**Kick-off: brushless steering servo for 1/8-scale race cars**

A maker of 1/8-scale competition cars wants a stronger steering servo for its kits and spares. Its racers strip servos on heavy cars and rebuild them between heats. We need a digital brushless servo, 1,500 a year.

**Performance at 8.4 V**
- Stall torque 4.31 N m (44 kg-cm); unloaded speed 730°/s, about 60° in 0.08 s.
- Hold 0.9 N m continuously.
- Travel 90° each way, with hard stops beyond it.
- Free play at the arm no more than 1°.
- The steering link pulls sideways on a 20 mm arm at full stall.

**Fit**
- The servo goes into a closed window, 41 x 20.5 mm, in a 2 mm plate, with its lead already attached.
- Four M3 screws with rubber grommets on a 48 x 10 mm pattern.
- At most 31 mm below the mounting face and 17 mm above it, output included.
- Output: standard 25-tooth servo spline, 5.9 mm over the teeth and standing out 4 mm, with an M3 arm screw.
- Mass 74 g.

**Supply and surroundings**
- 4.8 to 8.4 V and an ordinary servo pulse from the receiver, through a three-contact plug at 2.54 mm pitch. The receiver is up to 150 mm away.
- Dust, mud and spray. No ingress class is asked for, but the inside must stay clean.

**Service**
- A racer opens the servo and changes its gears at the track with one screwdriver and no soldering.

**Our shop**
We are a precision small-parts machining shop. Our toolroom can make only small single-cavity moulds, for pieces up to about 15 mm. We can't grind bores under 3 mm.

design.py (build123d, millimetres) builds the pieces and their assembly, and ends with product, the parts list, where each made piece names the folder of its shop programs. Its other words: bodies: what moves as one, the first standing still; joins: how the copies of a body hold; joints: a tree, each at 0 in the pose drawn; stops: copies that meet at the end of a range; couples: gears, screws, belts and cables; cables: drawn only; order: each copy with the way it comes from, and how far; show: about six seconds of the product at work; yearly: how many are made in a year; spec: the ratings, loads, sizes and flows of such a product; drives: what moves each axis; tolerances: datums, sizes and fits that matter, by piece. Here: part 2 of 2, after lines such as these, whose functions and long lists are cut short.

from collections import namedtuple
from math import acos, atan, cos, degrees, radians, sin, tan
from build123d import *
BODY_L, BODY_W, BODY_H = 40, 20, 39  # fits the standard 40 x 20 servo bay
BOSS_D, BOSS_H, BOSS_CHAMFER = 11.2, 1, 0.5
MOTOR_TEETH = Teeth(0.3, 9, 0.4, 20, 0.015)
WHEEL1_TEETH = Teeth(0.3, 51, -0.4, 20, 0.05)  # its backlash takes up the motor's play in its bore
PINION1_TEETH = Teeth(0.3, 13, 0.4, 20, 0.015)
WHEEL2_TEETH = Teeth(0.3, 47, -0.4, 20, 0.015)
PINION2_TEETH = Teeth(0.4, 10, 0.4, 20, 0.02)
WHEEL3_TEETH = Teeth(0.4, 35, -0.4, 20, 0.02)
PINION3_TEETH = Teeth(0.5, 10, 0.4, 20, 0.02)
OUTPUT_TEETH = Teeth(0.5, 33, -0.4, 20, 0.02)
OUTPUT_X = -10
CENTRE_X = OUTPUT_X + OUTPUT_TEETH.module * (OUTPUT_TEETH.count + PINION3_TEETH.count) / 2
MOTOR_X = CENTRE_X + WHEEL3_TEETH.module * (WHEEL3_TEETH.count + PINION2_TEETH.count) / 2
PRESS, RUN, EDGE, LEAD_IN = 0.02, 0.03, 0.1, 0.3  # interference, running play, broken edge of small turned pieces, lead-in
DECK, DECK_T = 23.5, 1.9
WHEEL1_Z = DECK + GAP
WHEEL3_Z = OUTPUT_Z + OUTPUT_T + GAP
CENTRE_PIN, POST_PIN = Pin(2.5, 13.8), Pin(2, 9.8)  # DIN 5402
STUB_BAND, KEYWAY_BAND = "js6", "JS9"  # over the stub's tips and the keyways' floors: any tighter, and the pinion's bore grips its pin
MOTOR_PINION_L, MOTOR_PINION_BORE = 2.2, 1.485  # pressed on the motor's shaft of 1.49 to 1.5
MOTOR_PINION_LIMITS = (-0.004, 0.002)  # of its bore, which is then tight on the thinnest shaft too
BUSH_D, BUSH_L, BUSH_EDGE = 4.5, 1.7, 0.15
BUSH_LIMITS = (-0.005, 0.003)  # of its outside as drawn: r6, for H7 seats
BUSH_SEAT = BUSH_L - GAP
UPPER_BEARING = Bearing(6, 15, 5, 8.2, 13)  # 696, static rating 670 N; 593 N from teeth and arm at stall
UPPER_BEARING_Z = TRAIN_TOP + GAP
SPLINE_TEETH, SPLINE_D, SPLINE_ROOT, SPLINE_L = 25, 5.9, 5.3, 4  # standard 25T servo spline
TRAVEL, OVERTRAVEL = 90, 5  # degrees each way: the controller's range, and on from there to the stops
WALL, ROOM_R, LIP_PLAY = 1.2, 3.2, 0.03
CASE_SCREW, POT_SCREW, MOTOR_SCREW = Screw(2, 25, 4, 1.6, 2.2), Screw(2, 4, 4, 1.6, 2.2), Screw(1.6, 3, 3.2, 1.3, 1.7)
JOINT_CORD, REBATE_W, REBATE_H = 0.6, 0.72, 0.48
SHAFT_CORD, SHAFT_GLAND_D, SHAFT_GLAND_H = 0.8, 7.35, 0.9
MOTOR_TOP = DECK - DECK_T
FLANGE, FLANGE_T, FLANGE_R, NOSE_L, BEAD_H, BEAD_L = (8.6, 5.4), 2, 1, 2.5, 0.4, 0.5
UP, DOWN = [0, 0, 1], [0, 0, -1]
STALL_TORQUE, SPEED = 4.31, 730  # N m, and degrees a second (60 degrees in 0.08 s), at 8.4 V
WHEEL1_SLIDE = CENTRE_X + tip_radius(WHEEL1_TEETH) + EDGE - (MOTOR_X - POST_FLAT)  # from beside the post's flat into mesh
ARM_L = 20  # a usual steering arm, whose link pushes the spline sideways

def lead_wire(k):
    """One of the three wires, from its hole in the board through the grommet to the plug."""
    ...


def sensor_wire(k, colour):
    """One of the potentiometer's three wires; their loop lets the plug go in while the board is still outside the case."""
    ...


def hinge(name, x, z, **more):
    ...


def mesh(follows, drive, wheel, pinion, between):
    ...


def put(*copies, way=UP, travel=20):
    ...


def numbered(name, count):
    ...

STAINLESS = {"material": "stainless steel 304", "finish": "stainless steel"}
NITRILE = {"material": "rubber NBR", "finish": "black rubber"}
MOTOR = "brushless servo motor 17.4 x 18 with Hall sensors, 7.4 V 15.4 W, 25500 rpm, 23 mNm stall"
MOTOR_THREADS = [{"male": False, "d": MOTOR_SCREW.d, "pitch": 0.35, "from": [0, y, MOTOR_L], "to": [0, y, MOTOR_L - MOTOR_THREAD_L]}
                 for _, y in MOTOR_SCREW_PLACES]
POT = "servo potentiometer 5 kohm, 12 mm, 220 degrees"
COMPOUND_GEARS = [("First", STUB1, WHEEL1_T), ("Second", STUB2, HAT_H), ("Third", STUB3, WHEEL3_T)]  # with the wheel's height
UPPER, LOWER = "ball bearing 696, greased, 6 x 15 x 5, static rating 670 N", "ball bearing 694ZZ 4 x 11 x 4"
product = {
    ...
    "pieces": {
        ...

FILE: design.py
        "Grommet": {"folder": "grommet", **NITRILE},
        "Motor": {"bought": MOTOR, "material": "steel", "finish": "zinc steel", "grams": 18.5, "threads": MOTOR_THREADS},
        "Motor rotor": {"bought": MOTOR, "material": "steel", "finish": "steel", "grams": 3.5},
        "Potentiometer": {"bought": POT, "material": "PBT-GF30", "finish": "black plastic", "grams": 0.9},
        "Potentiometer shaft": {"bought": POT, "material": "steel", "finish": "steel", "grams": 0.2},
        "Upper bearing inner": {"bought": UPPER, "material": "steel", "finish": "steel", "grams": 2.2},
        "Upper bearing outer": {"bought": UPPER, "material": "steel", "finish": "steel", "grams": 1.7},
        "Lower bearing inner": {"bought": LOWER, "material": "steel", "finish": "steel", "grams": 0.95},
        "Lower bearing outer": {"bought": LOWER, "material": "steel", "finish": "steel", "grams": 0.75},
        "Centre pin": {"bought": f"hardened needle roller DIN 5402 {CENTRE_PIN.d} x {CENTRE_PIN.length}", "material": "steel", "finish": "steel", "grams": 0.53},
        "Post pin": {"bought": f"hardened needle roller DIN 5402 {POST_PIN.d} x {POST_PIN.length}", "material": "steel", "finish": "steel", "grams": 0.24},
        # all screws go in with thread locker
        "Case screw": {"bought": f"long pan head screw DIN 7985 M{CASE_SCREW.d} x {CASE_SCREW.length}", **STAINLESS, "grams": 0.6,
                       "threads": [{"male": True, "d": CASE_SCREW.d, "pitch": 0.4, "from": [0, 0, 0], "to": [0, 0, -CASE_SCREW.length]}]},
        "Sensor screw": {"bought": f"ISO7045 M{POT_SCREW.d}x{POT_SCREW.length}", **STAINLESS},
        "Motor screw": {"bought": f"ISO7045 M{MOTOR_SCREW.d}x{MOTOR_SCREW.length}", **STAINLESS},
        "Joint ring": {"bought": f"O-ring NBR 30 x {JOINT_CORD}", **NITRILE, "grams": 0.04},
        "Shaft ring": {"bought": f"ORING {UPPER_BEARING.bore}x{SHAFT_CORD}", **NITRILE},
        "Sensor socket": {"bought": "JST SH socket SM03B-SRSS-TB, 3 contacts at 1 mm", "material": "PA6", "finish": "white plastic", "grams": 0.08},
        "Sensor plug": {"bought": "JST SH plug SHR-03V-S, 3 contacts at 1 mm", "material": "PA6", "finish": "white plastic", "grams": 0.05},
        "Plug": {"bought": "JR-type servo plug, 3 contacts at 2.54 mm, on a 180 mm lead of 22 AWG", "material": "PA6", "finish": "black plastic", "grams": 0.5},  # the grams are the plug's; its lead stands under "cables"
    },
    "bodies": {
        "case": ["Middle case-1"],
        "output": ["Output gear-1", "Upper bearing inner-1", "Lower bearing inner-1", "Sensor coupling-1", "Potentiometer shaft-1"],
        "third gear": ["Third wheel-1", "Third pinion-1"],
        "second gear": ["Second wheel-1", "Second pinion-1"],
        "first gear": ["First wheel-1", "First pinion-1"],
        "rotor": ["Motor rotor-1", "Motor pinion-1"],
    },
    "joins": [
        ["First pinion-1", "First wheel-1", "press"], ["Second pinion-1", "Second wheel-1", "press"],
        ["Third pinion-1", "Third wheel-1", "press"], ["Motor pinion-1", "Motor rotor-1", "press"],
        ["Bush-1", "Middle case-1", "press"], ["Bush-2", "Top cover-1", "press"], ["Post bush-1", "Top cover-1", "press"],
        ["Upper bearing outer-1", "Top cover-1", "press"], ["Lower bearing outer-1", "Middle case-1", "press"],
        ["Sensor coupling-1", "Potentiometer shaft-1", "press"],  # on two crush ribs and the flat, not all round
        ["Control board-1", "Motor-1", "solder"], ["Sensor socket-1", "Control board-1", "solder"], ["Sensor plug-1", "Sensor socket-1", "press"],
        ["Insulating pad-1", "Bottom cover-1", "glue"], ["Grommet-1", "Middle case-1", "snap"],
    ],
    "tolerances": {
        "Motor pinion": {"features": [{"at": [0, 0, MOTOR_PINION_L / 2], "size": list(MOTOR_PINION_LIMITS)}]},
        **{bush: {"features": [{"at": [(BUSH_D + PRESS) / 2, 0, BUSH_L / 2], "size": list(BUSH_LIMITS)}]} for bush in ("Bush", "Post bush")},
        **{f"{gear} pinion": {"features": [{"at": [stub.d / 2, 0, stub.length / 2], "size": STUB_BAND}]} for gear, stub, _ in COMPOUND_GEARS},
        **{f"{gear} wheel": {"features": [{"at": [(stub.d - PRESS) / 2, 0, top - stub.length / 2], "size": KEYWAY_BAND}]}
           for gear, stub, top in COMPOUND_GEARS},
        "Middle case": {"features": [{"at": [CENTRE_X, 0, DECK - BUSH_SEAT / 2], "size": "H7"}]},  # too shallow to ream: held by the cutter's offset
    },
    "joints": [
        hinge("output", OUTPUT_X, UPPER_BEARING_Z, range=[-TRAVEL, TRAVEL]),
        hinge("third gear", CENTRE_X, WHEEL3_Z),
        hinge("second gear", MOTOR_X, WHEEL3_Z),
        hinge("first gear", CENTRE_X, WHEEL1_Z),
        hinge("rotor", MOTOR_X, MOTOR_TOP),
    ],
    "stops": [{"joint": "output", "at": side * (TRAVEL + OVERTRAVEL), "between": ["Output gear-1", "Middle case-1"]} for side in (-1, 1)],
    "couples": [
        mesh("third gear", "output", OUTPUT_TEETH, PINION3_TEETH, ["Third pinion-1", "Output gear-1"]),
        mesh("second gear", "third gear", WHEEL3_TEETH, PINION2_TEETH, ["Second pinion-1", "Third wheel-1"]),
        mesh("first gear", "second gear", WHEEL2_TEETH, PINION1_TEETH, ["First pinion-1", "Second wheel-1"]),
        mesh("rotor", "first gear", WHEEL1_TEETH, MOTOR_TEETH, ["Motor pinion-1", "First wheel-1"]),
    ],
    # Stalled at 8.4 V the motor draws 9.4 A and gives 24.7 mN m; through 237:1 at 75% that is 4.4 N m. The rated torque, a fifth, is an estimate.
    "drives": [{"joint": "output", "by": ["Motor-1", "Motor rotor-1"], "rated": 0.9, "peak": STALL_TORQUE, "speed": SPEED, "brake": False}],
    # VBAT   4.8 to 8.4 V from the receiver, 9.4 A stalled: plug, lead (plus, ground), J1, the half bridges Q1 to Q6, the gate drivers U3 and U4.
    # +3V3   from the regulator U2, 25 mA: controller U1, current amplifier U5, potentiometer, Hall sensors.
    # Motor: phases from the half bridges and Hall signals to U1, by its eight terminals, soldered straight into M1.
    # Potentiometer: three wires (black, white, red) and the sensor plug to the socket J2, read by U1. Pulse: the lead's third wire, J1, to U1.
    # There is no brake, fan or stop button: U1 limits the current, which U5 gives it at 0.1 V an ampere, and without supply the motor stops.
    "cables": [*[lead_wire(k) for k in (-1, 0, 1)], *[sensor_wire(k, colour) for k, colour in ((-1, "black"), (0, "white"), (1, "red"))]],
    "order": [
        put("Middle case-1"),
        put("Bush-1", "Post pin-1"),
        put("Lower bearing inner-1", "Lower bearing outer-1"),
        {"group": "motor", "steps": [put("Motor-1", "Motor rotor-1"), put("Motor pinion-1")]},  # with an anvil under the shaft
        put("@motor", way=DOWN, travel=30),
        put(*numbered("Motor screw", 2)),
        {"group": "first gear", "steps": [put("First pinion-1"), put("First wheel-1", way=DOWN)]},
        {"put": ["@first gear"], "path": [[-WHEEL1_SLIDE, 0, 0], [0, 0, 20]]},
        put("Centre pin-1"),
        {"group": "sensor", "steps": [put("Potentiometer-1", "Potentiometer shaft-1"), put("Sensor coupling-1")]},
        put("@sensor", way=DOWN, travel=35),
        put("Sensor screw-1", way=DOWN, travel=25),
        {"put": ["Grommet-1"], "path": [[2 * (WALL + NOSE_L), 0, 0], [0, 0, -20]]},  # from inside, with the lead
        put("Plug-1"),  # its shell is pushed onto the lead's contacts once they are through the window
        {"group": "board", "steps": [put("Control board-1"), put("Sensor socket-1"), put("Sensor plug-1", way=[1, 0, 0], travel=5)]},
        put("@board", way=DOWN),  # onto its seats; lead and terminals are then soldered from below
        put("Output gear-1", travel=25),
        {"group": "second gear", "steps": [put("Second wheel-1"), put("Second pinion-1")]},
        put("@second gear"),
        {"group": "third gear", "steps": [put("Third pinion-1"), put("Third wheel-1")]},
        put("@third gear"),
        put("Joint ring-1", travel=25),
        {"group": "top", "steps": [put("Top cover-1"), put("Bush-2", "Post bush-1", "Shaft ring-1", way=DOWN),
                                   put("Upper bearing inner-1", "Upper bearing outer-1", way=DOWN)]},
        put("@top", travel=25),
        {"group": "bottom", "steps": [put("Bottom cover-1"), put("Insulating pad-1", "Joint ring-2")]},
        put("@bottom", way=DOWN),
        put(*numbered("Case screw", 4), way=DOWN, travel=30),
    ],
    "show": [{"move": {"output": 60}, "seconds": 1}, {"move": {"output": -60}, "seconds": 1.5}, {"move": {"output": TRAVEL}, "seconds": 1.2},
             {"move": {"output": -TRAVEL}, "seconds": 1.5}, {"move": {"output": 0}, "seconds": 0.8}],
    "spec": {"grams": 74, "volts": 8.4, "mates": [["Output gear-1", "M3"]],
             "loads": [{"joint": "output", "newton_metres": STALL_TORQUE},
                       {"on": "Output gear-1", "newtons": round(1000 * STALL_TORQUE / ARM_L), "way": [0, 1, 0],
                        "at": [OUTPUT_X, 0, BODY_H + BOSS_H + SPLINE_L / 2]}]},
}
